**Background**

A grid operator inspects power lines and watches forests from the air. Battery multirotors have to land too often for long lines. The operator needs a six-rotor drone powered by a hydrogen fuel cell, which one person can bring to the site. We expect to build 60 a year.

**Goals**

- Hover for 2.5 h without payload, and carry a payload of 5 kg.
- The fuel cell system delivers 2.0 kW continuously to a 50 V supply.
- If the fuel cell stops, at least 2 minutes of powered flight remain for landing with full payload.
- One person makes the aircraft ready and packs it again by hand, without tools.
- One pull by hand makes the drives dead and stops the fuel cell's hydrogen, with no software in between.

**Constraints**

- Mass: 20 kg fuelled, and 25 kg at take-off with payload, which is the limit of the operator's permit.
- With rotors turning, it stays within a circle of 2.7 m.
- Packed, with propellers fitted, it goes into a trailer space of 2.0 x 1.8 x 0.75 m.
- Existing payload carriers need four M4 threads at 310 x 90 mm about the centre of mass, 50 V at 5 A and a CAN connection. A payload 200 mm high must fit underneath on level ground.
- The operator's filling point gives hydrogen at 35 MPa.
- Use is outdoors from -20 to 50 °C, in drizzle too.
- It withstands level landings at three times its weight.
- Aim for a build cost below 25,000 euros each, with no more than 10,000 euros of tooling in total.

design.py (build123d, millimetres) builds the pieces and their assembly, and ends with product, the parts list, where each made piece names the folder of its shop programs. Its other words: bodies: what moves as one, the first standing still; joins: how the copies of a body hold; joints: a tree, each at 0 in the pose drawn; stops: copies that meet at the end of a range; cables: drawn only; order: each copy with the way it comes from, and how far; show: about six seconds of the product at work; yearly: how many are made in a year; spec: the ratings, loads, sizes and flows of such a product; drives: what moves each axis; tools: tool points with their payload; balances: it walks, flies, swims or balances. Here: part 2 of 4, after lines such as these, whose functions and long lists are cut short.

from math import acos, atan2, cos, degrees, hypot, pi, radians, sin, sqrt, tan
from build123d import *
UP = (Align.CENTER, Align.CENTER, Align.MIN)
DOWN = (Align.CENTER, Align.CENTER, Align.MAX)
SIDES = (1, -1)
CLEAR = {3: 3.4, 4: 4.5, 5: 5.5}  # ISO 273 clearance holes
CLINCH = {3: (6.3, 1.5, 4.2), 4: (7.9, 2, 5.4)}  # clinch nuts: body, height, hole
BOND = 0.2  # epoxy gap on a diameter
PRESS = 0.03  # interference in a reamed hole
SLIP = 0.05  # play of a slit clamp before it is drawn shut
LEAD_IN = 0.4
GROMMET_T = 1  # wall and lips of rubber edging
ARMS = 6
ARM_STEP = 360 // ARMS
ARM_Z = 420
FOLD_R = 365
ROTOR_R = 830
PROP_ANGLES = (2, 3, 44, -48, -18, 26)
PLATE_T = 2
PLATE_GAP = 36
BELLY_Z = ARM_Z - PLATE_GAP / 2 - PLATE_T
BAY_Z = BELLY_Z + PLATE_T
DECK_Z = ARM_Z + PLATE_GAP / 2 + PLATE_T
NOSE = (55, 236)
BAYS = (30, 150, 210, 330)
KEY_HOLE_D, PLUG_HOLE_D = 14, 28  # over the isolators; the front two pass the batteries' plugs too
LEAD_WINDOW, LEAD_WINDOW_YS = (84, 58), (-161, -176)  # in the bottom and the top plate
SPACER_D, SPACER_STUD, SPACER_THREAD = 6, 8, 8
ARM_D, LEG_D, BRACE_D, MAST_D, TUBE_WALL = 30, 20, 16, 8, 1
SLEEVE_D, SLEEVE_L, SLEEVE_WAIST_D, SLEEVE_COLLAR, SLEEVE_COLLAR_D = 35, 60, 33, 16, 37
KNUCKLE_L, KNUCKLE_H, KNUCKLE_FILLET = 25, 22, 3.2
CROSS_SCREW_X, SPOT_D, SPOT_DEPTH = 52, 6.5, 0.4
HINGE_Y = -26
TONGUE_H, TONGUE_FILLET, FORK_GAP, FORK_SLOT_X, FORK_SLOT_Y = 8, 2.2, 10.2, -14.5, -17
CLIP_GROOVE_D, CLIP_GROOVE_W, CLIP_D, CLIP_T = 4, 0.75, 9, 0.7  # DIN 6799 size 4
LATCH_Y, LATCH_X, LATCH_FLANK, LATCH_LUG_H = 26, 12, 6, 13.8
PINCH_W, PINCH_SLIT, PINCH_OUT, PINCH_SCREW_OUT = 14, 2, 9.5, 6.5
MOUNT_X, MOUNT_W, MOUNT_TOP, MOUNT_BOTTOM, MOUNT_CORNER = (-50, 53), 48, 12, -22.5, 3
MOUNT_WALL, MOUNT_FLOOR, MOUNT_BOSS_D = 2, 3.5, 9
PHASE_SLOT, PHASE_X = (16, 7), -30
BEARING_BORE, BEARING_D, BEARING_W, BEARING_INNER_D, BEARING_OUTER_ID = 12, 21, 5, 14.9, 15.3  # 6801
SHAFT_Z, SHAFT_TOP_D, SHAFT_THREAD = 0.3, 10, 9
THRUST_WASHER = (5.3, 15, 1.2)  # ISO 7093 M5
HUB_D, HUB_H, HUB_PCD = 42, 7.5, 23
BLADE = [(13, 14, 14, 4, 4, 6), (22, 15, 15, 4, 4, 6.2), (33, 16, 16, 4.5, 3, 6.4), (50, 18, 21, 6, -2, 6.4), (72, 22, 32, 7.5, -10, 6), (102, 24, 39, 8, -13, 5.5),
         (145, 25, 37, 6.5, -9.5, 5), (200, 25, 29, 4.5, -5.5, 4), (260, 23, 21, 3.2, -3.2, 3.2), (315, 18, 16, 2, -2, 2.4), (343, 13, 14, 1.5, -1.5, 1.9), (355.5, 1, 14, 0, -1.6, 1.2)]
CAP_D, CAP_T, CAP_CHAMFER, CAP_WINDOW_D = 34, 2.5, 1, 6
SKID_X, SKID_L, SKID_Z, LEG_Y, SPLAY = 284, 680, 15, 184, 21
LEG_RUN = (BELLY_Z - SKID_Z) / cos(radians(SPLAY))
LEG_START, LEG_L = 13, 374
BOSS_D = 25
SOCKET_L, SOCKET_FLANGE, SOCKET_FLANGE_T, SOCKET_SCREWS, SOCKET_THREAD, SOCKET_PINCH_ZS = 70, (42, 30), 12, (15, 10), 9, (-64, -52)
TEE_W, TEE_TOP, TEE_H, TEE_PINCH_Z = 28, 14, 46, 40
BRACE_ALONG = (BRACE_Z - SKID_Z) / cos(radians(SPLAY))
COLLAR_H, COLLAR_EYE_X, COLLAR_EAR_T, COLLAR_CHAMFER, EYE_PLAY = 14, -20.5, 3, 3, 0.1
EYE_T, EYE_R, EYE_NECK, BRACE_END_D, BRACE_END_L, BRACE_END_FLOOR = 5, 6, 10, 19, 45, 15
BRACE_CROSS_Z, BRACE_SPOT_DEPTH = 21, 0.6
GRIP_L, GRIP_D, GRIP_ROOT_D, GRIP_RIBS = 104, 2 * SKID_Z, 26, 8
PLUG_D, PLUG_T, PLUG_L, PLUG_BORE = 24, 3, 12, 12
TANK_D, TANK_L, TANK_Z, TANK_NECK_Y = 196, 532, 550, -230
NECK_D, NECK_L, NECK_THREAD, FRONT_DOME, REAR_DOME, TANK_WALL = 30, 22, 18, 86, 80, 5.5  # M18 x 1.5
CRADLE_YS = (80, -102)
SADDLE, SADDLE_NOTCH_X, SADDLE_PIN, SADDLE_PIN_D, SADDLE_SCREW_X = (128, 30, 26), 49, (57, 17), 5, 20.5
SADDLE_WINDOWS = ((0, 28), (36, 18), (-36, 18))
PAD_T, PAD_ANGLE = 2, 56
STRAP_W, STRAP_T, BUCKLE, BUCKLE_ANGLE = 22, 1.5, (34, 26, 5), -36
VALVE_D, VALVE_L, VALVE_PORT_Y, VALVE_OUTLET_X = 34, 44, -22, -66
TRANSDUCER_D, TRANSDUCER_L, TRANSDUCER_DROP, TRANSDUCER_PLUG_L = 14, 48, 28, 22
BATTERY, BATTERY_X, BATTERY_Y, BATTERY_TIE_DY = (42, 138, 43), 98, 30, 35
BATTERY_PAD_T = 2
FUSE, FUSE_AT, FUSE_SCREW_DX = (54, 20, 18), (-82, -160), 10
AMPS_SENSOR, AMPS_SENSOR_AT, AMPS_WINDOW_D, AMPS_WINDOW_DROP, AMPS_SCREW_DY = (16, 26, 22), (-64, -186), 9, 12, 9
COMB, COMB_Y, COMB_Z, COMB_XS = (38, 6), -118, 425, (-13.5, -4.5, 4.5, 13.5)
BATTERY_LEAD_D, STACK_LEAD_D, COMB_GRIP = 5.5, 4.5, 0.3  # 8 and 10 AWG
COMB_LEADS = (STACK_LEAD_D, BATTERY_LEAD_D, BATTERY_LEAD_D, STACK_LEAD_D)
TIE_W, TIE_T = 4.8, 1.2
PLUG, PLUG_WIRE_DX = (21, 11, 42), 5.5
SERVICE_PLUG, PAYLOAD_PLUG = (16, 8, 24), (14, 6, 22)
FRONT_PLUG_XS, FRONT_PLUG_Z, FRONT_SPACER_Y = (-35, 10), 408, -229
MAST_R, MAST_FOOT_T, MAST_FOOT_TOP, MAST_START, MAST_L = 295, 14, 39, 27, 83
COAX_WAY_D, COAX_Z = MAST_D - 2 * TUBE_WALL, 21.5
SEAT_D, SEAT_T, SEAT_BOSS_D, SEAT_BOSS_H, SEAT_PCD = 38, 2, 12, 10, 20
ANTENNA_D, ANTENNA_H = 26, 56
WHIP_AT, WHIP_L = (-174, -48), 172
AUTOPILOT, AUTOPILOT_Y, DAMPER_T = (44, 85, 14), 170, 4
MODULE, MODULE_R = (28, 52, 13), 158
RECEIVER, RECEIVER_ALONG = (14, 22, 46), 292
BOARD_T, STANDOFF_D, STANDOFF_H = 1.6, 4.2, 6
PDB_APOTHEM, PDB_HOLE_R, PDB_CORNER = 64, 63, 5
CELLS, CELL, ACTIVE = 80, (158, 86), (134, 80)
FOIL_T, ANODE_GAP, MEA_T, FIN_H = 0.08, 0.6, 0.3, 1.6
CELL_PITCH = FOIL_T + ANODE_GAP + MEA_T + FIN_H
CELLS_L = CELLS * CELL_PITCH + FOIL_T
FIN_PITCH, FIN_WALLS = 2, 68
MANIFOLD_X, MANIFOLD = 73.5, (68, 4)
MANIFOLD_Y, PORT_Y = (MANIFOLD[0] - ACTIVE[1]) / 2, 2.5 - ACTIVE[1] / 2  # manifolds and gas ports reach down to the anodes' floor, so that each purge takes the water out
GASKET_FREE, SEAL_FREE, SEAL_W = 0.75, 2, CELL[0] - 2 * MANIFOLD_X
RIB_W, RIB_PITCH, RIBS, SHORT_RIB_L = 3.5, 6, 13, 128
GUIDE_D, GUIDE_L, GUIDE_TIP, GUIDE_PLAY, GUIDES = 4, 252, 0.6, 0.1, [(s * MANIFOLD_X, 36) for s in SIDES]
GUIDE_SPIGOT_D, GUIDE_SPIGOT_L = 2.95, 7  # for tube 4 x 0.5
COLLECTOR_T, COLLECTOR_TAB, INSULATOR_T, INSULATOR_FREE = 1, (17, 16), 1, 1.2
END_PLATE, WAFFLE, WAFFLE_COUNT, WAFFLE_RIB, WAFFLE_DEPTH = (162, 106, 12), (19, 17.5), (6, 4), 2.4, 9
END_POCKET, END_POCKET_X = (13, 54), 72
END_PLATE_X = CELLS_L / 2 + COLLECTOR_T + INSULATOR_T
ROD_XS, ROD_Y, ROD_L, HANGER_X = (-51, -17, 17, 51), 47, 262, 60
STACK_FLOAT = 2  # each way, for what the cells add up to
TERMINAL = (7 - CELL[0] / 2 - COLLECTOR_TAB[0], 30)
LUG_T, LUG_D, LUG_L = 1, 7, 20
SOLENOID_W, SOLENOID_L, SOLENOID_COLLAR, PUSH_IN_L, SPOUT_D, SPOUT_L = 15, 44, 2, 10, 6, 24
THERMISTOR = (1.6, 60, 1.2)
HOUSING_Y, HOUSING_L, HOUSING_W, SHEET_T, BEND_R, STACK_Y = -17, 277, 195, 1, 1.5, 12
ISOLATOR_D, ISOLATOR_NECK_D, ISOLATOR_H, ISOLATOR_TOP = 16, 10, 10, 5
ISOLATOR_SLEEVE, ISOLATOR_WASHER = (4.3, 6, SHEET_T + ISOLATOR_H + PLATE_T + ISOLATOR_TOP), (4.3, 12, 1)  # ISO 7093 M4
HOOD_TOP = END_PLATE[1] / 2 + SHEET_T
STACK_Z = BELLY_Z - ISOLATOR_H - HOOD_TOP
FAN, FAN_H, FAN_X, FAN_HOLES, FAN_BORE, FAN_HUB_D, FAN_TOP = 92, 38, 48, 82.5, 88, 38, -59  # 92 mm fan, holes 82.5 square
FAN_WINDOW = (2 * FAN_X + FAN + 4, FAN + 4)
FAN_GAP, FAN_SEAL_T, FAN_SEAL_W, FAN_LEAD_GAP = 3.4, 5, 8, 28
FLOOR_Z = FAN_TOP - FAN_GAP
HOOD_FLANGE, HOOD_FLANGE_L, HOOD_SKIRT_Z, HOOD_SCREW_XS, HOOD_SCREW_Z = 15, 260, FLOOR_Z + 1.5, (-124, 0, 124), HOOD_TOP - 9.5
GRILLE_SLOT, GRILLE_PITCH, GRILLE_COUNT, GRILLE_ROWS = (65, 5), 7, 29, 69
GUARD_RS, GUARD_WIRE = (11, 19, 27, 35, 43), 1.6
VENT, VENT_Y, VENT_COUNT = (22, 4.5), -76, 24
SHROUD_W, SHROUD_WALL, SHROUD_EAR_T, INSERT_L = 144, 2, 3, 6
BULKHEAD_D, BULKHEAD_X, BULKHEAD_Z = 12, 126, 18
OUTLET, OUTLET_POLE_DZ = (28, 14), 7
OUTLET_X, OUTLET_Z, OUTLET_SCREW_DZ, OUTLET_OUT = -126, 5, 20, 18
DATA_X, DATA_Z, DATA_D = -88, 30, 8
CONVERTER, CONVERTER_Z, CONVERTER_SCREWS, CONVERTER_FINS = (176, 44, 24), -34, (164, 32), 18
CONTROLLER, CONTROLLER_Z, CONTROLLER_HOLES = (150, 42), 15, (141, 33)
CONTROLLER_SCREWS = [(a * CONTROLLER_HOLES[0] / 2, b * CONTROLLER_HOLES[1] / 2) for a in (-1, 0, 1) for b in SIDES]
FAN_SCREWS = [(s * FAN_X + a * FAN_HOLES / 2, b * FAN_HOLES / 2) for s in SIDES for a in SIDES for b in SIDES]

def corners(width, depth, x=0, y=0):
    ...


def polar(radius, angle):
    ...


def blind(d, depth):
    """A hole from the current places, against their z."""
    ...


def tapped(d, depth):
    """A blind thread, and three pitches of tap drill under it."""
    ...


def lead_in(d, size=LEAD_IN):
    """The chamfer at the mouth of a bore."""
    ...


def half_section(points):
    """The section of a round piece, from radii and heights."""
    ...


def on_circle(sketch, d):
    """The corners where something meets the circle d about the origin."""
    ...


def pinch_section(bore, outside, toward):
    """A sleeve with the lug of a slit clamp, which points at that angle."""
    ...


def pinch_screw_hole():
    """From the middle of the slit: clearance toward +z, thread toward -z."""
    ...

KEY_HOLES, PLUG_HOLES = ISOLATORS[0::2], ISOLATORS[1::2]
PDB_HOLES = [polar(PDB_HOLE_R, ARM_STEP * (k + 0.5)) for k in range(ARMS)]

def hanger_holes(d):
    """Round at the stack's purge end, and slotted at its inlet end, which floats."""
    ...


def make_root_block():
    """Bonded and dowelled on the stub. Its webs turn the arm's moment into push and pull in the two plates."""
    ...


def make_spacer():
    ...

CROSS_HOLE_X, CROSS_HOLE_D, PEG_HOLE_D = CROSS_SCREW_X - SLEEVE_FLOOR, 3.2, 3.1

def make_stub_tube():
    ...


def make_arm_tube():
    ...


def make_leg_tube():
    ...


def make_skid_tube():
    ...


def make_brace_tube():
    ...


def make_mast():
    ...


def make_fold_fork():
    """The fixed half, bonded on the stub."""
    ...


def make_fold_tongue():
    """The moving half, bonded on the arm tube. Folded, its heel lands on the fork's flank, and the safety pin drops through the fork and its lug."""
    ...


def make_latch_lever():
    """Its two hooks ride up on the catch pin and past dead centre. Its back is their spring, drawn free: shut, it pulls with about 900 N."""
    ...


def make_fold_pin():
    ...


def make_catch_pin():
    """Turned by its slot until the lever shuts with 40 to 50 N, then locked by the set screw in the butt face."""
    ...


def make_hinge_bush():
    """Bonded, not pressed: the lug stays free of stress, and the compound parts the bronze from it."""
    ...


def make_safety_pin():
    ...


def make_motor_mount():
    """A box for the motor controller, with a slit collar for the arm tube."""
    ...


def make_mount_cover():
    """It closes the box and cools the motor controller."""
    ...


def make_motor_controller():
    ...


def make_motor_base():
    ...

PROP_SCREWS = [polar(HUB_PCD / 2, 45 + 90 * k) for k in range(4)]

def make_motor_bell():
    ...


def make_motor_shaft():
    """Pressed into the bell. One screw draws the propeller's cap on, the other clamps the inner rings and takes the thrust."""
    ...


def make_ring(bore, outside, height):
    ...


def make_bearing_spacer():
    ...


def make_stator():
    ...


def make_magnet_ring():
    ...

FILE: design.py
def blade_section(hand, radius, lead, trail, lead_z, trail_z, thick):
    """A cambered aerofoil from its trailing edge over the nose and back; hand is 1 for an anticlockwise rotor."""
    camber = 0.04 * (lead + trail) * min(1, max(0, radius - HUB_D + 10) / 60)
    stations = (1, 0.8, 0.55, 0.3, 0.12, 0.03)

    def point(u, side):
        half = thick * (1.3 * sqrt(u) * (1 - u) + 0.06 * u)
        return radius, hand * (lead - u * (lead + trail)), lead_z + u * (trail_z - lead_z) + 4 * camber * u * (1 - u) + side * half

    points = [point(u, 1) for u in stations] + [point(0, 0)] + [point(u, -1) for u in reversed(stations)]
    return Face(Wire([Edge.make_spline([Vector(p) for p in points], parameters=list(range(len(points)))), Edge.make_line(points[-1], points[0])]))


def make_propeller(hand):
    with BuildPart() as blade:
        loft([blade_section(hand, *row) for row in BLADE])
    with BuildPart() as propeller:
        Cylinder(HUB_D / 2, HUB_H, align=UP, rotation=(0, 0, 90))
        with PolarLocations(0, 2):
            add(blade.part)
        Hole((SHAFT_TOP_D + SLIP) / 2)
        with Locations(*PROP_SCREWS):
            Hole(1.6)
    return propeller.part


CAP_SECTION = [(CLEAR[5] / 2, 0), (CLEAR[5] / 2, CAP_T), (CAP_D / 2 - CAP_CHAMFER, CAP_T), (CAP_D / 2, CAP_T - CAP_CHAMFER), (CAP_D / 2, 0)]


def make_propeller_cap():
    with BuildPart() as cap:
        revolve(half_section(CAP_SECTION), Axis.Z)
        with Locations(*PROP_SCREWS):
            Hole(CLEAR[3] / 2)
        with PolarLocations(HUB_PCD / 2, 4):
            Hole(CAP_WINDOW_D / 2)
    return cap.part


# ---------------------------------------------------------------- landing gear

LEG_PINCH_X = -LEG_D / 2 - PINCH_SCREW_OUT
SOCKET_FLOOR = LEG_START + LEG_L - LEG_RUN
SOCKET_FACE = Rot(0, SPLAY, 0)
SLIT_L = 28


def leg_clamp(mouth, way, screws):
    """The slit and the screw holes of a socket for a leg, whose mouth faces way."""
    with BuildSketch(Plane.YZ.offset(1 - LEG_D / 2)) as slit:
        with Locations((0, mouth)):
            SlotOverall(2 * SLIT_L, PINCH_SLIT, rotation=90)
    extrude(slit.sketch, amount=-PINCH_OUT - 1, mode=Mode.SUBTRACT)
    with Locations(Plane((0, 0, mouth), z_dir=(0, 0, way))):
        lead_in(LEG_D + SLIP)
    with Locations(*[Plane((LEG_PINCH_X, 0, z), z_dir=(0, 1, 0)) for z in screws]):
        pinch_screw_hole()


def make_leg_socket():
    """z along the leg from the middle of the face that lies on the bottom plate."""
    with BuildPart() as socket:
        with BuildSketch(Plane.XY.offset(-SOCKET_FLANGE_T)):
            RectangleRounded(*SOCKET_FLANGE, 4)
        extrude(amount=2 * SOCKET_FLANGE_T)
        split(bisect_by=Plane(SOCKET_FACE), keep=Keep.BOTTOM)
        extrude(Pos(0, 0, -SOCKET_L) * pinch_section(LEG_D, BOSS_D, 180), amount=SOCKET_L - SOCKET_FLANGE_T)
        with Locations(Plane((0, 0, -SOCKET_L), z_dir=(0, 0, -1))):
            blind(LEG_D + SLIP, SOCKET_L + SOCKET_FLOOR)
        Hole(LEG_D / 2 - 2 * TUBE_WALL)
        leg_clamp(-SOCKET_L, -1, SOCKET_PINCH_ZS)
        with Locations(SOCKET_FACE):
            with GridLocations(2 * SOCKET_SCREWS[0], 2 * SOCKET_SCREWS[1], 2, 2):
                tapped(3, SOCKET_THREAD)
    return socket.part


def make_skid_tee():
    with BuildPart() as tee:
        with BuildSketch(Plane.XZ):
            Circle(BOSS_D / 2)
            Rectangle(BOSS_D, TEE_TOP, align=(Align.CENTER, Align.MIN))
        extrude(amount=TEE_W / 2, both=True)
        extrude(Pos(0, 0, TEE_TOP) * pinch_section(LEG_D, BOSS_D, 180), amount=TEE_H - TEE_TOP)
        with Locations((0, 0, TEE_H)):
            blind(LEG_D + SLIP, TEE_H - LEG_START)
        leg_clamp(TEE_H, 1, [TEE_PINCH_Z])
        with Locations(*[Plane((0, s * TEE_W / 2, 0), z_dir=(0, s, 0)) for s in SIDES]):
            blind(LEG_D + BOND, TEE_W)
            lead_in(LEG_D + BOND)
        with Locations(Plane.YZ):
            Hole(CROSS_HOLE_D / 2)
    return tee.part


COLLAR_W = EYE_T + EYE_PLAY + 2 * COLLAR_EAR_T


def make_leg_collar():
    """Bonded on the leg; its bolt draws the ears onto the brace's eye."""
    with BuildPart() as collar:
        with BuildSketch() as plan:
            Circle(BOSS_D / 2)
            Rectangle(COLLAR_H / 2 - COLLAR_EYE_X, COLLAR_W, align=(Align.MAX, Align.CENTER))
            fillet(on_circle(plan, BOSS_D), KNUCKLE_FILLET)
            Circle((LEG_D + BOND) / 2, mode=Mode.SUBTRACT)
            with Locations((-BOSS_D / 2, 0)):
                RectangleRounded(BOSS_D, EYE_T + EYE_PLAY, TONGUE_FILLET, align=(Align.MAX, Align.CENTER), mode=Mode.SUBTRACT)
        extrude(amount=COLLAR_H / 2, both=True)
        chamfer(collar.edges().filter_by(Axis.Y).group_by(Axis.X)[0], COLLAR_CHAMFER)
        with Locations(*[Plane((0, 0, s * COLLAR_H / 2), z_dir=(0, 0, s)) for s in SIDES]):
            lead_in(LEG_D + BOND)
        with Locations(Plane((COLLAR_EYE_X, 0, 0), z_dir=(0, 1, 0))):
            Hole(CLEAR[4] / 2)
    return collar.part


BRACE_END_SECTION = [(0, -EYE_R), (BRACE_END_D / 2, -EYE_R), (BRACE_END_D / 2, BRACE_END_L - 1), (BRACE_END_D / 2 - 0.5, BRACE_END_L),
                     ((BRACE_D + BOND) / 2 + LEAD_IN, BRACE_END_L), ((BRACE_D + BOND) / 2, BRACE_END_L - LEAD_IN), ((BRACE_D + BOND) / 2, BRACE_END_FLOOR), (0, BRACE_END_FLOOR)]


def make_brace_end():
    """z along the brace from the bolt."""
    with BuildPart() as end:
        revolve(half_section(BRACE_END_SECTION), Axis.Z)
        with BuildSketch(Plane.XY.offset(EYE_NECK)):
            Circle(BRACE_END_D)
            Rectangle(2 * EYE_R, EYE_T, mode=Mode.SUBTRACT)
        extrude(amount=-EYE_NECK - EYE_R, mode=Mode.SUBTRACT)
        fillet(end.edges().filter_by(Axis.Y).group_by(Axis.Z)[0], EYE_R - 0.5)
        with Locations(Plane.XZ):
            Hole(CLEAR[4] / 2)
        with Locations(*[Plane((s * BRACE_END_D / 2, 0, BRACE_CROSS_Z), z_dir=(s, 0, 0)) for s in SIDES]):
            blind(SPOT_D, BRACE_SPOT_DEPTH)
            blind(CROSS_HOLE_D, BRACE_END_D / 2)
    return end.part


def make_skid_sleeve():
    rib = GRIP_L / GRIP_RIBS
    with BuildPart() as sleeve:
        ribs = [p for k in range(GRIP_RIBS) for p in ((GRIP_ROOT_D / 2, rib * k + 0.5), (GRIP_D / 2, rib * k + 3), (GRIP_D / 2, rib * (k + 1) - 3), (GRIP_ROOT_D / 2, rib * (k + 1) - 0.5))]
        revolve(half_section([(LEG_D / 2, 0), (GRIP_ROOT_D / 2, 0), *ribs, (GRIP_ROOT_D / 2, GRIP_L), (LEG_D / 2, GRIP_L)]), Axis.Z)
    return sleeve.part


PLUG_R = LEG_D / 2 - TUBE_WALL - BOND
PLUG_OUTSIDE = [(PLUG_R - LEAD_IN, -PLUG_L), (PLUG_R, 1 - PLUG_L), (PLUG_R, 0), (PLUG_D / 2, 0), (PLUG_D / 2, PLUG_T)]


def make_skid_plug():
    """It keeps the sleeve on and lets the skid drain."""
    with BuildPart() as plug:
        revolve(half_section([(PLUG_BORE / 2, -PLUG_L), *PLUG_OUTSIDE, (PLUG_BORE / 2, PLUG_T)]), Axis.Z)
    return plug.part


# ---------------------------------------------------------------- cylinder and cradle

TANK_OVER_DECK = TANK_Z - DECK_Z
SEAT_R = TANK_D / 2 + PAD_T


def make_saddle():
    with BuildPart() as saddle:
        with BuildSketch(Plane.XZ) as side:
            Rectangle(SADDLE[0], SADDLE[2], align=(Align.CENTER, Align.MIN))
            fillet(side.vertices().group_by(Axis.Y)[-1], 5)
            with Locations((0, TANK_OVER_DECK)):
                Circle(SEAT_R, mode=Mode.SUBTRACT)
            with Locations(*[(s * SADDLE_PIN[0], SADDLE_PIN[1]) for s in SIDES]):
                Circle((SADDLE_PIN_D - PRESS) / 2, mode=Mode.SUBTRACT)
        extrude(amount=SADDLE[1] / 2, both=True)
        with BuildSketch():
            with GridLocations(2 * SADDLE_NOTCH_X + 30, 0, 2, 1):
                RectangleRounded(30, STRAP_W + 1, KNUCKLE_FILLET)
            for x, length in SADDLE_WINDOWS:
                with Locations((x, 0)):
                    RectangleRounded(length, STRAP_W, KNUCKLE_FILLET + 1)
        extrude(amount=SADDLE[2], mode=Mode.SUBTRACT)
        with GridLocations(2 * SADDLE_SCREW_X, 0, 2, 1):
            Hole(2)
    return saddle.part


def make_saddle_pad():
    """About the cylinder's axis, which is y."""
    with BuildPart() as pad:
        with BuildSketch(Plane.YZ):
            with Locations((0, -SEAT_R + PAD_T / 2)):
                Rectangle(SADDLE[1], PAD_T)
        revolve(axis=Axis.Y, revolution_arc=PAD_ANGLE)
    return pad.part


def make_strap():
    """Sewn round the saddle's two pins, and drawn tight by its buckle."""
    r, drop = TANK_D / 2, TANK_OVER_DECK - SADDLE_PIN[1]
    leave = degrees(atan2(-drop, SADDLE_PIN[0]) + acos((r + STRAP_T / 2) / hypot(SADDLE_PIN[0], drop)))
    with BuildPart() as strap:
        with BuildSketch(Plane.XZ):
            with BuildLine():
                ends = []
                for radius, off in ((r, -STRAP_T / 2), (r + STRAP_T, STRAP_T / 2)):
                    (x, z), (dx, dz) = polar(radius, leave), polar(off, leave)
                    ThreePointArc((x, z), (0, radius), (-x, z))
                    ends.append([(x, z), (SADDLE_PIN[0] + dx, dz - drop)])
                for s in SIDES:
                    Polyline(*[(s * x, z) for x, z in ends[0] + ends[1][::-1]])
            make_face()
            with Locations(*[(s * SADDLE_PIN[0], -drop) for s in SIDES]):
                Circle(SADDLE_PIN_D / 2 + STRAP_T)
                Circle(SADDLE_PIN_D / 2, mode=Mode.SUBTRACT)
        extrude(amount=STRAP_W / 2, both=True)
    return strap.part


def make_buckle():
    with BuildPart() as buckle:
        with Locations((0, 0, TANK_D / 2 - 3)):
            Box(BUCKLE[0], BUCKLE[1], BUCKLE[2] + 4, align=UP)
        chamfer(buckle.edges().filter_by(Axis.Y).group_by(Axis.Z)[-1], 2.5)
        Cylinder(TANK_D / 2 + STRAP_T, BUCKLE[1], rotation=(90, 0, 0), mode=Mode.SUBTRACT)
        with Locations((0, 0, TANK_D / 2 + STRAP_T + 1.5)):
            with GridLocations(14, 0, 2, 1):
                Box(8, STRAP_W - 2, BUCKLE[2], align=UP, mode=Mode.SUBTRACT)
    return buckle.part


def tank_section(wall):
    r = TANK_D / 2 - wall
    with BuildSketch(Plane.XZ) as section:
        with Locations((0, NECK_L + FRONT_DOME)):
            Ellipse(r, FRONT_DOME - wall)
            Rectangle(2 * r, TANK_L - NECK_L - FRONT_DOME - REAR_DOME, align=(Align.CENTER, Align.MIN))
        with Locations((0, TANK_L - REAR_DOME)):
            Ellipse(r, REAR_DOME - wall)
        split(bisect_by=Plane.YZ)
    return section.sketch


def make_cylinder():
    """z along its axis from the neck's face."""
    with BuildPart() as tank:
        revolve(tank_section(0), Axis.Z)
        Cylinder(NECK_D / 2, NECK_L + 5, align=UP)
        with Locations((0, 0, NECK_L - 7)):
            Cone(NECK_D / 2, NECK_D + 2, 13, align=UP)
        revolve(tank_section(TANK_WALL), Axis.Z, mode=Mode.SUBTRACT)
        Cylinder(NECK_THREAD / 2, 2 * NECK_L, align=UP, mode=Mode.SUBTRACT)
    return tank.part


def make_cylinder_valve():
    """From the neck's face: filter, shut-off, relief and two regulating stages, with a gauge and a filling nipple."""
    with BuildPart() as valve:
        with Locations(Plane.XZ):
            Cylinder(NECK_THREAD / 2, 18, align=DOWN)
            Cylinder(VALVE_D / 2 + 2, 5, align=UP)
            Cylinder(10, VALVE_L + 5, align=UP)
        with BuildSketch(Plane.XZ):
            RegularPolygon(VALVE_D / 2, 8, major_radius=False, rotation=22.5)
        extrude(amount=VALVE_L - 4)
        with Locations(Plane((0, VALVE_PORT_Y, 0), z_dir=(-1, 0, 0))):
            Cylinder(13, 40, align=UP)
            Cylinder(9.5, 54, align=UP)
            Cylinder(6.5, -VALVE_OUTLET_X, align=UP)
            Cylinder(6, 36, align=DOWN)
        with Locations(Plane((0, VALVE_PORT_Y, 0), z_dir=(0.5, 0, 0.87))):
            Cylinder(5, 24, align=UP)
            with Locations((0, 0, 22)):
                Cylinder(13, 14, align=UP)
        with Locations((0, VALVE_PORT_Y, 0)):
            Cylinder(8, TRANSDUCER_DROP, align=DOWN)
        with Locations(Plane((0, VALVE_PORT_Y, -TRANSDUCER_DROP), z_dir=(0, 0, -1))):
            blind(10, 10)
    return valve.part


def make_pressure_transducer():
    with BuildPart() as transducer:
        Cylinder(5, 8, align=UP)
        Cylinder(TRANSDUCER_D / 2, TRANSDUCER_L - 8, align=DOWN)
        Cylinder(TRANSDUCER_D / 2 - 1.5, TRANSDUCER_L, align=DOWN)
        with BuildSketch():
            RegularPolygon(7.5, 6, major_radius=False)
        extrude(amount=-7)
    return transducer.part


def make_transducer_plug():
    with BuildPart() as plug:
        Cylinder(TRANSDUCER_D / 2, 10, align=DOWN)
        Cone(4, 6, TRANSDUCER_PLUG_L, align=DOWN)
    return plug.part


# ---------------------------------------------------------------- batteries, plugs, antennas, avionics

def make_battery():
    with BuildPart() as battery:
        Box(*BATTERY, align=UP)
        fillet(battery.edges(), 3)
    return battery.part


def make_battery_pad():
    with BuildPart() as pad:
        with BuildSketch():
            RectangleRounded(*BATTERY[:2], 3)
            with Locations(*[(s * BATTERY[0] / 2, KEY_HOLES[0][1] - BATTERY_Y) for s in SIDES]):
                SlotCenterToCenter(BATTERY[0] - 2 * (KEY_HOLES[0][0] - BATTERY_X), KEY_HOLE_D, mode=Mode.SUBTRACT)
        extrude(amount=BATTERY_PAD_T)
    return pad.part


def make_tie(points, corner, head):
    """A cable tie drawn round a convex outline, with its head at that place."""
    with BuildPart() as tie:
        with BuildSketch() as inside:
            Polygon(*points, align=None)
            fillet(inside.vertices(), corner)
        with BuildSketch():
            offset(inside.sketch, TIE_T, mode=Mode.ADD)
            with Locations(head):
                Rectangle(5, 5)
            add(inside.sketch, mode=Mode.SUBTRACT)
        extrude(tie.pending_faces[-1], amount=TIE_W / 2, both=True)
    return tie.part


def make_battery_tie():
    w, h = BATTERY[0] / 2, BATTERY_PAD_T + BATTERY[2]
    return make_tie([(-w, -PLATE_T), (w, -PLATE_T), (w, h), (-w, h)], 0.1, (w - 7, h + 1.5))


def make_plug_tie():
    """From the spacer's axis, round it and the plug."""
    w, near, r = PLUG[0] / 2, -NOSE[1] - FRONT_SPACER_Y, SPACER_D / 2
    return make_tie([(-w, near - PLUG[1]), (w, near - PLUG[1]), (w, near), *[polar(r + 0.1, a) for a in (40, 65, 90, 115, 140)], (-w, near)], 0.1, (0, r + 1.5))


def make_receiver_tie():
    """From the leg's axis, round it and the receiver."""
    r, w, flat = LEG_D / 2, RECEIVER[1] / 2, LEG_D / 2 * tan(radians(22.5))
    return make_tie([(-r - RECEIVER[0], -w), (-r, -w), (flat, -r), (r, -flat), (r, flat), (flat, r), (-r, w), (-r - RECEIVER[0], w)], 0.1, (r + 1.5, 0))


def make_power_plug():
    """A mated pair; its two cut corners are the key."""
    with BuildPart() as plug:
        with BuildSketch() as section:
            Rectangle(*PLUG[:2])
            chamfer(section.vertices().group_by(Axis.X)[-1], 2.5)
        extrude(amount=PLUG[2])
        with Locations(*[(0, s * PLUG[1] / 2, z) for s in SIDES for z in (4, 7, 10, PLUG[2] - 10, PLUG[2] - 7, PLUG[2] - 4)]):
            Box(12, 1, 1.2, mode=Mode.SUBTRACT)
    return plug.part


def make_battery_fuse():
    """The holder with its cap on."""
    with BuildPart() as fuse:
        Box(*FUSE, align=DOWN)
        fillet(fuse.edges().filter_by(Axis.Z), 3)
        chamfer(fuse.edges().group_by(Axis.Z)[0], 2)
        with GridLocations(2 * FUSE_SCREW_DX, 0, 2, 1):
            blind(3, 6)
    return fuse.part


def make_current_sensor():
    """The batteries' series link runs through its window."""
    with BuildPart() as sensor:
        Box(*AMPS_SENSOR, align=DOWN)
        chamfer(sensor.edges().filter_by(Axis.X).group_by(Axis.Z)[0], 5)
        with Locations(Plane((0, 0, -AMPS_WINDOW_DROP), z_dir=(1, 0, 0))):
            Hole(AMPS_WINDOW_D / 2)
        with GridLocations(0, 2 * AMPS_SCREW_DY, 1, 2):
            blind(3, 6)
    return sensor.part


def make_lead_comb():
    """It stands between the plates and grips the board's four heavy leads, which are pushed in through its slits."""
    with BuildPart() as comb:
        with BuildSketch():
            Rectangle(COMB[0], PLATE_GAP, align=(Align.CENTER, Align.MIN))
            for x, d in zip(COMB_XS, COMB_LEADS):
                with Locations((x, COMB_Z - BAY_Z)):
                    Circle((d - COMB_GRIP) / 2, mode=Mode.SUBTRACT)
                    Rectangle(1.5, PLATE_GAP, align=(Align.CENTER, Align.MIN), mode=Mode.SUBTRACT)
        extrude(amount=COMB[1])
    return comb.part


def make_grommet(hole, depth, lips=1):
    """Rubber edging for a hole of that outline, whose mouth lies at z = 0."""
    with BuildPart() as grommet:
        extrude(hole, amount=-depth)
        for z in (0, -depth - GROMMET_T)[:lips]:
            with BuildSketch(Plane.XY.offset(z)):
                offset(hole, GROMMET_T, mode=Mode.ADD)
            extrude(amount=GROMMET_T)
        with BuildSketch():
            offset(hole, -GROMMET_T, mode=Mode.ADD)
        extrude(amount=depth + GROMMET_T, both=True, mode=Mode.SUBTRACT)
    return grommet.part


def make_charge_plug(size):
    with BuildPart() as plug:
        with BuildSketch() as section:
            Rectangle(*size[:2])
            chamfer(section.vertices().group_by(Axis.X)[-1], 2)
        extrude(amount=size[2])
    return plug.part


MAST_PINCH_Z = -ARM_D / 2 - PINCH_SCREW_OUT


def make_mast_foot():
    with BuildPart() as foot:
        with BuildSketch(Plane.YZ) as section:
            add(pinch_section(ARM_D, SLEEVE_D, -90))
            Rectangle(MAST_FOOT_T, MAST_FOOT_TOP, align=(Align.CENTER, Align.MIN))
            fillet([v for v in on_circle(section, SLEEVE_D) if v.Y > 0 and abs(abs(v.X) - MAST_FOOT_T / 2) < 0.01], KNUCKLE_FILLET)
            Circle((ARM_D + SLIP) / 2, mode=Mode.SUBTRACT)
            Rectangle(PINCH_SLIT, SLEEVE_D, align=(Align.CENTER, Align.MAX), mode=Mode.SUBTRACT)
        extrude(amount=MAST_FOOT_T / 2, both=True)
        with Locations(Plane((0, 0, MAST_PINCH_Z), z_dir=(0, 1, 0))):
            pinch_screw_hole()
        with Locations((0, 0, MAST_FOOT_TOP)):
            blind(MAST_D + BOND, MAST_FOOT_TOP - MAST_START)
            lead_in(MAST_D + BOND)
            blind(COAX_WAY_D, MAST_FOOT_TOP - COAX_Z)
        with Locations(Plane((0, 0, COAX_Z), z_dir=(1, 0, 0))):
            Hole(COAX_WAY_D / 2)
        with Locations(*[Plane((s * MAST_FOOT_T / 2, 0, 0), z_dir=(s, 0, 0)) for s in SIDES]):
            lead_in(ARM_D + SLIP)
    return foot.part


SEAT_SECTION = [(COAX_WAY_D / 2, SEAT_T), (SEAT_D / 2, SEAT_T), (SEAT_D / 2, 0), (SEAT_BOSS_D / 2, 0), (SEAT_BOSS_D / 2, -SEAT_BOSS_H),
                ((MAST_D + BOND) / 2 + LEAD_IN, -SEAT_BOSS_H), ((MAST_D + BOND) / 2, LEAD_IN - SEAT_BOSS_H), ((MAST_D + BOND) / 2, 0), (COAX_WAY_D / 2, 0)]
SEAT_SCREWS = [polar(SEAT_PCD / 2, 120 * k) for k in range(3)]


def make_antenna_seat():
    with BuildPart() as seat:
        revolve(half_section(SEAT_SECTION), Axis.Z)
        with Locations(*SEAT_SCREWS):
            Hole(CLEAR[3] / 2)
    return seat.part


def make_antenna():
    """Its lead leaves the middle of its foot, and the plug on it passes through mast, foot and bush."""
    with BuildPart() as antenna:
        Cylinder(ANTENNA_D / 2, ANTENNA_H, align=UP)
        fillet(antenna.edges().sort_by(Axis.Z)[-1], 3)
        Cylinder(ANTENNA_D / 2 + 1.5, 8, align=UP)
        with Locations(*[Plane((x, y, 0), z_dir=(0, 0, -1)) for x, y in SEAT_SCREWS]):
            blind(3, 6)
    return antenna.part


def make_whip():
    with BuildPart() as whip:
        Cylinder(3, 9, align=UP)
        Cylinder(5, 22, align=DOWN)
        Cone(2.2, 3.6, WHIP_L, align=DOWN)
    return whip.part


def make_case(size, sockets=0):
    """A cased module, with a row of keyed sockets in its -y end."""
    with BuildPart() as case:
        Box(*size, align=UP)
        fillet(case.edges().filter_by(Axis.Z), 2)
        chamfer(case.edges().group_by(Axis.Z)[-1], 0.8)
        if sockets:
            with Locations((0, -size[1] / 2, size[2] / 2)):
                with GridLocations(10, 0, sockets, 1):
                    Box(8, 6, 4, mode=Mode.SUBTRACT)
    return case.part


def make_damping_pad():
    with BuildPart() as pad:
        with BuildSketch():
            RectangleRounded(*AUTOPILOT[:2], 2)
        extrude(amount=DAMPER_T)
    return pad.part


def make_distribution_board():
    with BuildPart() as board:
        with BuildSketch() as outline:
            RegularPolygon(PDB_APOTHEM, ARMS, major_radius=False, rotation=ARM_STEP / 2)
            fillet(outline.vertices(), PDB_CORNER)
            with Locations(*PDB_HOLES):
                Circle(1.6, mode=Mode.SUBTRACT)
        extrude(amount=BOARD_T)
    return board.part


# ---------------------------------------------------------------- fuel cell stack

def gas_holes(x):
    """A hydrogen manifold, and over it the hole of a guide rod."""
    with Locations((x, MANIFOLD_Y)):
        SlotOverall(*MANIFOLD, rotation=90, mode=Mode.SUBTRACT)
    with Locations((x, GUIDES[0][1])):
        Circle(GUIDE_D / 2 + GUIDE_PLAY, mode=Mode.SUBTRACT)


def cell_outline():
    """The outline of every layer of the stack."""
    with BuildSketch() as outline:
        RectangleRounded(*CELL, 2)
        for s in SIDES:
            gas_holes(s * MANIFOLD_X)
    return outline.sketch


def make_separator():
    with BuildPart() as separator:
        extrude(cell_outline(), amount=FOIL_T)
    return separator.part


def make_cell_gasket():
    """One unbroken frame round the anode and both manifolds. Drawn free: the membrane's film squeezes it by 20 %."""
    with BuildPart() as gasket:
        with BuildSketch():
            add(cell_outline())
            RectangleRounded(*ACTIVE, 2, mode=Mode.SUBTRACT)
            with Locations((0, MANIFOLD_Y)):
                Rectangle(2 * MANIFOLD_X, MANIFOLD[0], mode=Mode.SUBTRACT)
        extrude(amount=GASKET_FREE)
    return gasket.part


def make_manifold_seal():
    """It carries a manifold past the cathode, and clamps the film on the gasket and the ribs. Drawn free: the film squeezes it by 20 %."""
    with BuildPart() as seal:
        with BuildSketch():
            RectangleRounded(SEAL_W, CELL[1], 2)
            gas_holes(0)
        extrude(amount=SEAL_FREE)
    return seal.part


def make_membrane_electrode():
    """The coated membrane between its carbon papers, laminated into a film that covers the whole cell and hangs on the guide rods.
    The anode paper's ribs lead the hydrogen along, and run on to the manifolds to bear the film under their seals."""
    with BuildPart() as mea:
        extrude(cell_outline(), amount=MEA_T)
        for y in [RIB_PITCH * (k - RIBS // 2) for k in range(RIBS)]:
            with Locations((0, y)):
                Box(2 * MANIFOLD_X - MANIFOLD[1] if y < MANIFOLD_Y + MANIFOLD[0] / 2 else SHORT_RIB_L, RIB_W, ANODE_GAP, align=DOWN)
    return mea.part


def make_cathode_fin():
    """Folded foil: it carries the current across the cell, and the air along y."""
    half = FOIL_T / 2
    with BuildPart() as fin:
        with BuildSketch(Plane.XZ):
            with GridLocations(FIN_PITCH, 0, FIN_WALLS, 1):
                Rectangle(FOIL_T, FIN_H, align=(Align.CENTER, Align.MIN))
            with Locations(*[((k + 1 - FIN_WALLS / 2) * FIN_PITCH, half if k % 2 else FIN_H - half) for k in range(FIN_WALLS - 1)]):
                Rectangle(FIN_PITCH + FOIL_T, FOIL_T)
        extrude(amount=CELL[1] / 2, both=True)
    return fin.part


def make_collector():
    with BuildPart() as collector:
        with BuildSketch() as outline:
            add(cell_outline())
            with Locations((1 - CELL[0] / 2, TERMINAL[1])):
                Rectangle(COLLECTOR_TAB[0] + 1, COLLECTOR_TAB[1], align=(Align.MAX, Align.CENTER))
            fillet([v for v in outline.vertices() if v.X < 0.1 - CELL[0] / 2 and abs(v.Y - TERMINAL[1]) < COLLECTOR_TAB[1] / 2 + 0.1], 2)
            with Locations(TERMINAL):
                Circle(CLEAR[4] / 2, mode=Mode.SUBTRACT)
        extrude(amount=COLLECTOR_T)
    return collector.part


def make_cable_lug():
    with BuildPart() as lug:
        with BuildSketch():
            with Locations((0, -LUG_L / 4)):
                SlotCenterToCenter(LUG_L / 2, LUG_D + 2, rotation=90)
            Circle(CLEAR[4] / 2, mode=Mode.SUBTRACT)
        extrude(amount=LUG_T)
        with Locations(Plane((0, -LUG_L, LUG_D / 2 + 0.1), z_dir=(0, 1, 0))):
            Cylinder(LUG_D / 2, LUG_L / 2, align=UP)
    return lug.part


def make_insulator():
    """Drawn free: the end plate squeezes it by 17 %."""
    with BuildPart() as insulator:
        extrude(cell_outline(), amount=INSULATOR_FREE)
    return insulator.part


RODS = [(x, s * ROD_Y) for x in ROD_XS for s in SIDES]


def make_end_plate():
    """One shape for both ends: it opens one manifold and shuts the other."""
    with BuildPart() as plate:
        with BuildSketch():
            RectangleRounded(*END_PLATE[:2], 4)
        extrude(amount=END_PLATE[2])
        with BuildSketch(Plane.XY.offset(END_PLATE[2])):
            with GridLocations(WAFFLE[0] + WAFFLE_RIB, WAFFLE[1] + WAFFLE_RIB, *WAFFLE_COUNT):
                RectangleRounded(*WAFFLE, KNUCKLE_FILLET + 1)
            with GridLocations(2 * END_POCKET_X, 0, 2, 1):
                RectangleRounded(*END_POCKET, KNUCKLE_FILLET + 1)
        extrude(amount=-WAFFLE_DEPTH, mode=Mode.SUBTRACT)
        with Locations(*RODS):
            Hole(CLEAR[4] / 2)
        with Locations((-MANIFOLD_X, PORT_Y)):
            Hole(2.5)  # M5 gas port
        with Locations(*GUIDES):
            Hole((GUIDE_D + GUIDE_PLAY) / 2)
        with Locations(*[Plane((a * HANGER_X, b * END_PLATE[1] / 2, END_PLATE[2] / 2), z_dir=(0, b, 0)) for a in SIDES for b in SIDES]):
            tapped(4, 8)
    return plate.part


def make_guide_rod():
    """The loose pile stands 44 higher than the closed one, and higher than a rod that fits in the hood. The spigot takes a stacking tube that lengthens it."""
    with BuildPart() as rod:
        Cylinder(GUIDE_D / 2, GUIDE_L - GUIDE_SPIGOT_L, align=UP)
        with Locations((0, 0, GUIDE_L - GUIDE_SPIGOT_L)):
            Cone(GUIDE_D / 2, GUIDE_SPIGOT_D / 2, GUIDE_TIP, align=UP)
        Cylinder(GUIDE_SPIGOT_D / 2, GUIDE_L, align=UP)
        chamfer(rod.edges().sort_by(Axis.Z)[-1], GUIDE_TIP)
    return rod.part


SOLENOID_Z = SOLENOID_COLLAR + SOLENOID_W / 2


def make_solenoid_valve(spout):
    """With a spout that points down, or a push-in for 6 mm hose."""
    with BuildPart() as valve:
        Cylinder(2.5, 6, align=DOWN)
        Cylinder(5, SOLENOID_COLLAR, align=UP)
        with Locations((0, (SOLENOID_L - SOLENOID_W) / 2, SOLENOID_Z)):
            Box(SOLENOID_W, SOLENOID_L, SOLENOID_W)
        if spout:
            with Locations(Plane((0, -SOLENOID_W / 2, SOLENOID_Z), z_dir=(0, -1, 0))):
                Cylinder(SPOUT_D / 2, SPOUT_L, align=UP)
                Cylinder(SPOUT_D / 2 - 1, SPOUT_L, align=UP, mode=Mode.SUBTRACT)
        else:
            with Locations(Plane((SOLENOID_W / 2, SOLENOID_W / 2, SOLENOID_Z), z_dir=(1, 0, 0))):
                Cylinder(5.5, PUSH_IN_L, align=UP)
    return valve.part


def make_thermistor():
    with BuildPart() as probe:
        Box(*THERMISTOR, align=(Align.CENTER, Align.MAX, Align.MIN))
    return probe.part

# ---------------------------------------------------------------- fuel cell module

def channel_section(width, height):
    """A sheet bent to a U that is open toward +y."""
    with BuildSketch() as section:
        RectangleRounded(width, 2 * height, BEND_R + SHEET_T, align=(Align.CENTER, Align.MIN))
        with Locations((0, SHEET_T)):
            RectangleRounded(width - 2 * SHEET_T, 2 * height, BEND_R, align=(Align.CENTER, Align.MIN), mode=Mode.SUBTRACT)
        Rectangle(width, height, align=(Align.CENTER, Align.MIN), mode=Mode.INTERSECT)
    return section.sketch


HOOD_W = HOUSING_W - 2 * SHEET_T
HOOD_FLAT_W, HOOD_END_W, HOOD_RELIEF = HOOD_W - 2 * (BEND_R + SHEET_T), HOOD_W - 0.6, 4
HOOD_SCREWS = [(x, s) for s in SIDES for x in HOOD_SCREW_XS]


def hood_top_holes():
    with BuildSketch() as holes:
        with Locations((0, STACK_Y)):
            add(hanger_holes(ISOLATOR_SLEEVE[1] + 0.4))
            with GridLocations(GRILLE_PITCH, GRILLE_ROWS, GRILLE_COUNT, 2):
                SlotOverall(*GRILLE_SLOT, rotation=90)
    return holes.sketch


def make_hood():
    """Top and ends of the housing; the stack's air comes in through its grille."""
    with BuildPart() as hood:
        extrude(Plane((0, 0, HOOD_TOP), x_dir=(1, 0, 0), z_dir=(0, 1, 0)) * channel_section(HOUSING_L, HOOD_TOP - HOOD_SKIRT_Z), amount=HOOD_END_W / 2, both=True)
        with Locations(*[(0, s * (HOOD_FLAT_W / 2 + 5), HOOD_TOP) for s in SIDES]):
            Box(HOUSING_L, 10, HOOD_RELIEF, align=DOWN, mode=Mode.SUBTRACT)
        extrude(Plane((0, 0, HOOD_TOP), x_dir=(0, -1, 0), z_dir=(1, 0, 0)) * channel_section(HOOD_W, HOOD_FLANGE), amount=HOOD_FLANGE_L / 2, both=True)
        extrude(Pos(0, 0, HOOD_TOP) * hood_top_holes(), amount=SHEET_T, dir=(0, 0, -1), mode=Mode.SUBTRACT)
        with Locations(*[Plane((x, s * HOOD_W / 2, HOOD_SCREW_Z), z_dir=(0, s, 0)) for x, s in HOOD_SCREWS]):
            blind(CLINCH[3][2], SHEET_T)
    return hood.part


STACK_FACE = END_PLATE_X + END_PLATE[2]
VALVE_X = STACK_FACE + SOLENOID_Z


def tray_floor_holes():
    with BuildSketch() as holes:
        with Locations((0, STACK_Y)):
            RectangleRounded(*FAN_WINDOW, 5)
        with Locations((0, VENT_Y)):  # a part of the stack's air comes in over the converter's fins
            with GridLocations(GRILLE_PITCH, 0, VENT_COUNT, 1):
                SlotOverall(*VENT, rotation=90)
        with Locations((-VALVE_X, STACK_Y + MANIFOLD_X)):
            Circle(SPOUT_D / 2 + 1)
    return holes.sketch


def tray_wall_holes(side):
    """In x and z, for the wall on that side."""
    with BuildSketch() as holes:
        with Locations(*[(x, HOOD_SCREW_Z) for x in HOOD_SCREW_XS]):
            Circle(CLEAR[3] / 2 + 0.1)
        if side < 0:
            with Locations((BULKHEAD_X, BULKHEAD_Z)):
                Circle(BULKHEAD_D / 2 + 0.2)
            with Locations((OUTLET_X, OUTLET_Z)):
                RectangleRounded(OUTLET[1] + 1.5, OUTLET[0] + 1.5, 1)
            with Locations((DATA_X, DATA_Z)):
                Circle(DATA_D / 2 + 0.2)
            with Locations(*corners(*CONVERTER_SCREWS, 0, CONVERTER_Z), *[(OUTLET_X, OUTLET_Z + s * OUTLET_SCREW_DZ) for s in SIDES]):
                Circle(CLEAR[3] / 2)
            with Locations(*[(x, CONTROLLER_Z + z) for x, z in CONTROLLER_SCREWS]):
                Circle(STANDOFF_D / 2)
    return holes.sketch


def make_tray():
    """Floor, front and back of the housing. Its front carries converter, board and sockets; the fans stand out through its floor."""
    floor = FLOOR_Z - SHEET_T
    with BuildPart() as tray:
        extrude(Plane((0, 0, floor), x_dir=(0, 1, 0), z_dir=(1, 0, 0)) * channel_section(HOUSING_W, HOOD_TOP - SHEET_T - floor), amount=HOUSING_L / 2, both=True)
        extrude(Pos(0, 0, floor) * tray_floor_holes(), amount=SHEET_T, dir=(0, 0, 1), mode=Mode.SUBTRACT)
        for s in SIDES:
            extrude(Plane.XZ.offset(-s * HOUSING_W / 2) * tray_wall_holes(s), amount=SHEET_T, dir=(0, -s, 0), mode=Mode.SUBTRACT)
    return tray.part


def make_shroud():
    """It gathers the air under the cells and carries the fans."""
    rim, length = -END_PLATE[1] / 2, 2 * END_PLATE_X
    with BuildPart() as shroud:
        with BuildSketch(Plane.XY.offset(FAN_TOP)):
            Rectangle(length, SHROUD_W - 4 * SHROUD_WALL)
        with BuildSketch(Plane.XY.offset(rim)):
            Rectangle(length, SHROUD_W)
        loft()
        with Locations((0, 0, rim)):
            Box(2 * STACK_FACE, 2 * HANGER_X + 14, SHROUD_EAR_T, align=DOWN)
        with BuildSketch(Plane.XY.offset(FAN_TOP + SHROUD_WALL)):
            Rectangle(length - 2 * SHROUD_WALL, SHROUD_W - 6 * SHROUD_WALL)
        with BuildSketch(Plane.XY.offset(rim)):
            Rectangle(length - 2 * SHROUD_WALL, SHROUD_W - 4 * SHROUD_WALL)
        loft(mode=Mode.SUBTRACT)
        with Locations(*[(-STACK_FLOAT / 2, s * (SHROUD_W - 2 * SHROUD_WALL) / 2, rim) for s in SIDES]):
            Box(length - 1 - STACK_FLOAT, 2 * SHROUD_WALL, -CELL[1] / 2 - 0.5 - rim, align=UP)
        with Locations(*[(x, y, FAN_TOP) for x, y in FAN_SCREWS]):
            Cylinder(5, INSERT_L + 1.5, align=UP)
            Cylinder(2.5, INSERT_L + 1.5, align=UP, mode=Mode.SUBTRACT)
        with GridLocations(2 * FAN_X, 0, 2, 1):
            Hole(FAN_BORE / 2)
        extrude(Pos(0, 0, rim) * hanger_holes(CLEAR[4]), amount=SHROUD_EAR_T, dir=(0, 0, -1), mode=Mode.SUBTRACT)
    return shroud.part


def make_fan_seal():
    """It keeps the warm exhaust out of the housing, and lets the fans' leads in. Drawn free: the shroud squeezes it by 32 %."""
    with BuildPart() as seal:
        with BuildSketch():
            RectangleRounded(*[size + 2 * FAN_SEAL_W for size in FAN_WINDOW], 5)
            RectangleRounded(*FAN_WINDOW, 5, mode=Mode.SUBTRACT)
            Rectangle(FAN_LEAD_GAP, FAN, align=(Align.CENTER, Align.MAX), mode=Mode.SUBTRACT)
        extrude(amount=FAN_SEAL_T)
    return seal.part


def make_fan_frame():
    with BuildPart() as frame:
        with BuildSketch():
            RectangleRounded(FAN, FAN, 5)
            Circle(FAN_BORE / 2, mode=Mode.SUBTRACT)
            with GridLocations(FAN_HOLES, FAN_HOLES, 2, 2):
                Circle(CLEAR[4] / 2, mode=Mode.SUBTRACT)
        extrude(amount=FAN_H)
        with BuildSketch():
            Circle(FAN_HUB_D / 2)
            with PolarLocations(FAN_BORE / 4, 4, 45):
                Rectangle(FAN_BORE / 2 + 2, 4)
        extrude(amount=3)
        Cylinder(6, FAN_H - 6, align=UP)
    return frame.part


def make_fan_impeller():
    with BuildPart() as impeller:
        with Locations((0, 0, 3.1)):
            Cylinder(FAN_HUB_D / 2, FAN_H - 4, align=UP)
        with Locations((0, 0, FAN_H / 2 + 1.5)):
            with PolarLocations(FAN_BORE / 2 - 15.5, 7):
                Box(26, FAN_H - 4, 1.2, rotation=(-48, 0, 0))
        Cylinder(6.05, FAN_H - 5.9, align=UP, mode=Mode.SUBTRACT)
    return impeller.part


def make_fan_guard():
    with BuildPart() as guard:
        with BuildSketch():  # its round wire is drawn square
            for r in reversed(GUARD_RS):
                Circle(r + GUARD_WIRE / 2)
                Circle(r - GUARD_WIRE / 2, mode=Mode.SUBTRACT)
            with PolarLocations(0, 2, 45, 180):
                Rectangle(sqrt(2) * FAN_HOLES, GUARD_WIRE)
            with GridLocations(FAN_HOLES, FAN_HOLES, 2, 2):
                Circle(CLEAR[4] / 2 + GUARD_WIRE)
                Circle(CLEAR[4] / 2, mode=Mode.SUBTRACT)
        extrude(amount=-GUARD_WIRE)
    return guard.part


def make_isolator():
    """The lower half of a mount in the bottom plate, as fitted; a ring lies over it. The module hangs on the screw through both, whose washer is wider than the plate's hole."""
    with BuildPart() as isolator:
        Cylinder(ISOLATOR_D / 2, ISOLATOR_H, align=UP)
        Cylinder(ISOLATOR_NECK_D / 2, ISOLATOR_H + PLATE_T, align=UP)
        Hole(ISOLATOR_SLEEVE[1] / 2)
    return isolator.part


def make_bulkhead(d):
    """A panel fitting with a thread d; z = 0 is the panel's outside."""
    with BuildPart() as fitting:
        with BuildSketch():
            RegularPolygon(d / 2 + 1.5, 6, major_radius=False)
        extrude(amount=4)
        Cylinder(d / 2, 12, align=UP)
        Cylinder(d / 2, 12, align=DOWN)
        Hole(d / 6)
    return fitting.part


def make_power_socket():
    with BuildPart() as socket:
        with BuildSketch():
            SlotOverall(2 * OUTLET_SCREW_DZ + 12, OUTLET[1] + 5)
        extrude(amount=-6)
        Box(*OUTLET, SHEET_T + OUTLET_OUT, align=UP)
        Box(*OUTLET, 18, align=DOWN)
        with GridLocations(2 * OUTLET_SCREW_DZ, 0, 2, 1):
            Hole(1.5)
    return socket.part


def make_converter():
    with BuildPart() as converter:
        Box(*CONVERTER, align=UP)
        with Locations((0, 0, CONVERTER[2])):
            with GridLocations(6, 0, CONVERTER_FINS, 1):
                Box(4, CONVERTER[1], 8, align=DOWN, mode=Mode.SUBTRACT)
        with Locations(*[Plane((x, y, 0), z_dir=(0, 0, -1)) for x, y in corners(*CONVERTER_SCREWS)]):
            blind(3, 7)
    return converter.part


def make_controller_board():
    with BuildPart() as board:
        with BuildSketch():
            RectangleRounded(*CONTROLLER, 3)
            with Locations(*CONTROLLER_SCREWS):
                Circle(1.6, mode=Mode.SUBTRACT)
        extrude(amount=BOARD_T)
    return board.part


# ---------------------------------------------------------------- standard parts

def make_cap_screw(d, length):
    with BuildPart() as screw:
        Cylinder({3: 2.75, 4: 3.5}[d], d, align=UP)
        Cylinder(d / 2, length, align=DOWN)
        with BuildSketch(Plane.XY.offset(d)):
            RegularPolygon({3: 1.25, 4: 1.5}[d], 6, major_radius=False)
        extrude(amount=-0.55 * d, mode=Mode.SUBTRACT)
    return screw.part


def make_button_screw(d, length):
    with BuildPart() as screw:
        revolve(half_section([(0, -length), (d / 2, -length), (d / 2, 0), (0.95 * d, 0), (0.95 * d, 0.1 * d), (0.75 * d, 0.36 * d), (0.42 * d, 0.55 * d), (0, 0.55 * d)]), Axis.Z)
        with BuildSketch(Plane.XY.offset(0.55 * d)):
            RegularPolygon(0.25 + 0.25 * d, 6, major_radius=False)
        extrude(amount=-0.35 * d, mode=Mode.SUBTRACT)
    return screw.part


def make_set_screw(d, length):
    with BuildPart() as screw:
        Cylinder(d / 2, length, align=DOWN)
        chamfer(screw.edges().sort_by(Axis.Z)[0], 0.5)
        with BuildSketch():
            RegularPolygon(d / 4, 6, major_radius=False)
        extrude(amount=-0.6 * d, mode=Mode.SUBTRACT)
    return screw.part


def make_nut(d, flats, height, collar=0):
    with BuildPart() as nut:
        with BuildSketch():
            RegularPolygon(flats / 2, 6, major_radius=False)
        extrude(amount=height - collar)
        if collar:
            Cylinder(0.47 * flats, height, align=UP)
        Hole(d / 2)
    return nut.part


def make_rod(d, length, align=UP):
    with BuildPart() as rod:
        Cylinder(d / 2, length, align=align)
    return rod.part


def make_insert():
    with BuildPart() as insert:
        Cylinder(2.5, INSERT_L, align=DOWN)
        Hole(2)
    return insert.part


def make_clinch_nut(d):
    body, height, hole = CLINCH[d]
    with BuildPart() as nut:
        Cylinder(body / 2, height, align=UP)
        Cylinder(hole / 2, 0.9, align=DOWN)
        Hole(d / 2)
    return nut.part


def make_clip():
    with BuildPart() as clip:
        with BuildSketch():
            Circle(CLIP_D / 2)
            Circle(CLIP_GROOVE_D / 2, mode=Mode.SUBTRACT)
            Rectangle(CLIP_D, 0.84 * CLIP_GROOVE_D, align=(Align.MIN, Align.CENTER), mode=Mode.SUBTRACT)
        extrude(amount=CLIP_T)
    return clip.part


# ---------------------------------------------------------------- places

FLIP = Rot(180, 0, 0)
TO_X, FROM_X, TO_Y, FROM_Y = Rot(0, 90, 0), Rot(0, -90, 0), Rot(-90, 0, 0), Rot(90, 0, 0)  # turn a piece's z to +x, -x, +y, -y
ARM = [Rot(0, 0, ARM_STEP * k) * Pos(0, 0, ARM_Z) for k in range(ARMS)]
FOLD = [arm * Pos(FOLD_R, 0, 0) for arm in ARM]
MOUNT = [arm * Pos(ROTOR_R, 0, 0) for arm in ARM]
MOTOR = [mount * Pos(0, 0, MOUNT_TOP) for mount in MOUNT]
ROTOR = [motor * Rot(0, 0, PROP_ANGLES[k] - ARM_STEP * k) for k, motor in enumerate(MOTOR)]
HANDS = [1 if k % 2 else -1 for k in range(ARMS)]  # 1: anticlockwise from above
PIVOTS = [(0, HINGE_Y), (-LATCH_X, LATCH_Y)]
MAST = [ARM[k] * Pos(MAST_R, 0, 0) for k in (0, ARMS // 2)]
SEAT = [mast * Pos(0, 0, MAST_START + MAST_L) for mast in MAST]
SKID = [Pos(s * SKID_X, 0, SKID_Z) * Rot(0, 0, 90 - 90 * s) * Rot(0, -SPLAY, 0) for s in SIDES]
LEG = [skid * Pos(0, s * LEG_Y, 0) for skid in SKID for s in SIDES]
SKID_END = [skid * Pos(0, s * (SKID_L / 2 - PLUG_T), 0) * Rot(-90 * s, 0, 0) for skid in SKID for s in SIDES]
EYE = [leg * Pos(COLLAR_EYE_X, 0, BRACE_ALONG) for leg in LEG]
BRACE_EYES = ((0, 3), (1, 2))  # the legs that the rear and the front brace join
CRADLE = [Pos(0, y, DECK_Z) for y in CRADLE_YS]
BAND = [Pos(0, y, TANK_Z) for y in CRADLE_YS]
NECK = Pos(0, TANK_NECK_Y, TANK_Z)
TRANSDUCER = NECK * Pos(0, VALVE_PORT_Y, -TRANSDUCER_DROP)
FRONT_PLUG = [Pos(x, -NOSE[1] - PLUG[1] / 2, FRONT_PLUG_Z) for x in FRONT_PLUG_XS]
KEY = Pos(-175, -142, 312) * Rot(-12, 0, 0) * Rot(0, 0, 125)
CHARGE_PLUG = [Pos(-175, -112, 358) * Rot(25, 0, 0) * Rot(0, 0, 125), Pos(96, -192, DECK_Z + 4) * Rot(0, 0, -30) * TO_Y]
PAYLOAD_PLUG_AT = Pos(87, -219, 375) * TO_X
AMPS_SENSOR_PLACE = Pos(*AMPS_SENSOR_AT, BELLY_Z)
GNSS, RADIO = [Rot(0, 0, a) * Pos(MODULE_R, 0, BAY_Z) for a in (BAYS[0], BAYS[2])]
AUTOPILOT_AT = Pos(0, AUTOPILOT_Y, BAY_Z + DAMPER_T)
RECEIVER_AT = LEG[1] * Pos(-LEG_D / 2 - RECEIVER[0] / 2, 0, RECEIVER_ALONG - RECEIVER[2] / 2)
BOX = Pos(0, HOUSING_Y, STACK_Z)
CORE = BOX * Pos(0, STACK_Y, 0)
STACK = CORE * Plane.YZ.location
STACK_END = [CORE * Rot(0, 0, 90 - 90 * s) * Plane.YZ.location for s in SIDES]
CELL_AT = [STACK * Pos(0, 0, k * CELL_PITCH - CELLS_L / 2) for k in range(CELLS + 1)]
COLLECTOR_AT = [STACK * Pos(0, 0, s * (CELLS_L + COLLECTOR_T) / 2 - COLLECTOR_T / 2) for s in SIDES]
TERMINAL_AT = [STACK * Pos(*TERMINAL, s * CELLS_L / 2) * Rot(0, 90 + 90 * s, 0) for s in SIDES]
SOLENOID_AT = [end * Pos(-MANIFOLD_X, PORT_Y, STACK_FACE) for end in STACK_END]
PROBE = CELL_AT[CELLS // 2] * Pos(0, CELL[1] / 2 + 1, FOIL_T - FIN_H)  # in the middle channel of the middle cell, its tip near the outlet
FAN_AT = [CORE * Pos(s * FAN_X, 0, FAN_TOP - FAN_H) for s in SIDES]
FRONT_WALL = BOX * Pos(0, -HOUSING_W / 2, 0) * FROM_Y
BULKHEAD_AT = FRONT_WALL * Pos(BULKHEAD_X, BULKHEAD_Z, 0)
OUTLET_AT = FRONT_WALL * Pos(OUTLET_X, OUTLET_Z, 0) * Rot(0, 0, 90)
CONTROLLER_AT = BOX * Pos(0, STANDOFF_H - HOUSING_W / 2, CONTROLLER_Z) * TO_Y
BRACE_END_AT = [eye * Rot(0, SPLAY - 90, 0) for eye in EYE]

if __name__ == "__main__":
    root_block, spacer, stub_tube, arm_tube, leg_tube, skid_tube = make_root_block(), make_spacer(), make_stub_tube(), make_arm_tube(), make_leg_tube(), make_skid_tube()
    fork, tongue, lever, fold_pin, bush, safety_pin, clip = make_fold_fork(), make_fold_tongue(), make_latch_lever(), make_fold_pin(), make_hinge_bush(), make_safety_pin(), make_clip()
    mount, cover, esc, base, bell, shaft = make_motor_mount(), make_mount_cover(), make_motor_controller(), make_motor_base(), make_motor_bell(), make_motor_shaft()
    stator, magnet_ring, ring_spacer, cap, cw_propeller, ccw_propeller = make_stator(), make_magnet_ring(), make_bearing_spacer(), make_propeller_cap(), make_propeller(-1), make_propeller(1)
    inner_ring, outer_ring, thrust_washer = make_ring(BEARING_BORE, BEARING_INNER_D, BEARING_W), make_ring(BEARING_OUTER_ID, BEARING_D, BEARING_W), make_ring(*THRUST_WASHER)
    socket, tee, collar, brace_end, brace_tube, sleeve, skid_plug = make_leg_socket(), make_skid_tee(), make_leg_collar(), make_brace_end(), make_brace_tube(), make_skid_sleeve(), make_skid_plug()
    saddle, pad, strap, buckle, battery, battery_tie, plug_tie = make_saddle(), make_saddle_pad(), make_strap(), make_buckle(), make_battery(), make_battery_tie(), make_plug_tie()
    mast_foot, mast, seat, antenna, power_plug, charge_plug = make_mast_foot(), make_mast(), make_antenna_seat(), make_antenna(), make_power_plug(), make_charge_plug(SERVICE_PLUG)
    battery_pad, catch_pin, catch_screw, cable_lug = make_battery_pad(), make_catch_pin(), make_set_screw(4, 6), make_cable_lug()
    lead_bush, stub_bush, phase_bush = make_grommet(Circle(COAX_WAY_D / 2), 3), make_grommet(Circle(ARM_D / 2 - TUBE_WALL), 5), make_grommet(SlotOverall(*PHASE_SLOT, rotation=90), MOUNT_FLOOR)
    plug_grommet, window_grommet = make_grommet(Circle(PLUG_HOLE_D / 2), PLATE_T, 2), make_grommet(RectangleRounded(*LEAD_WINDOW, 12), PLATE_T, 2)
    separator, gasket, manifold_seal, mea, fin, guide_rod = make_separator(), make_cell_gasket(), make_manifold_seal(), make_membrane_electrode(), make_cathode_fin(), make_guide_rod()
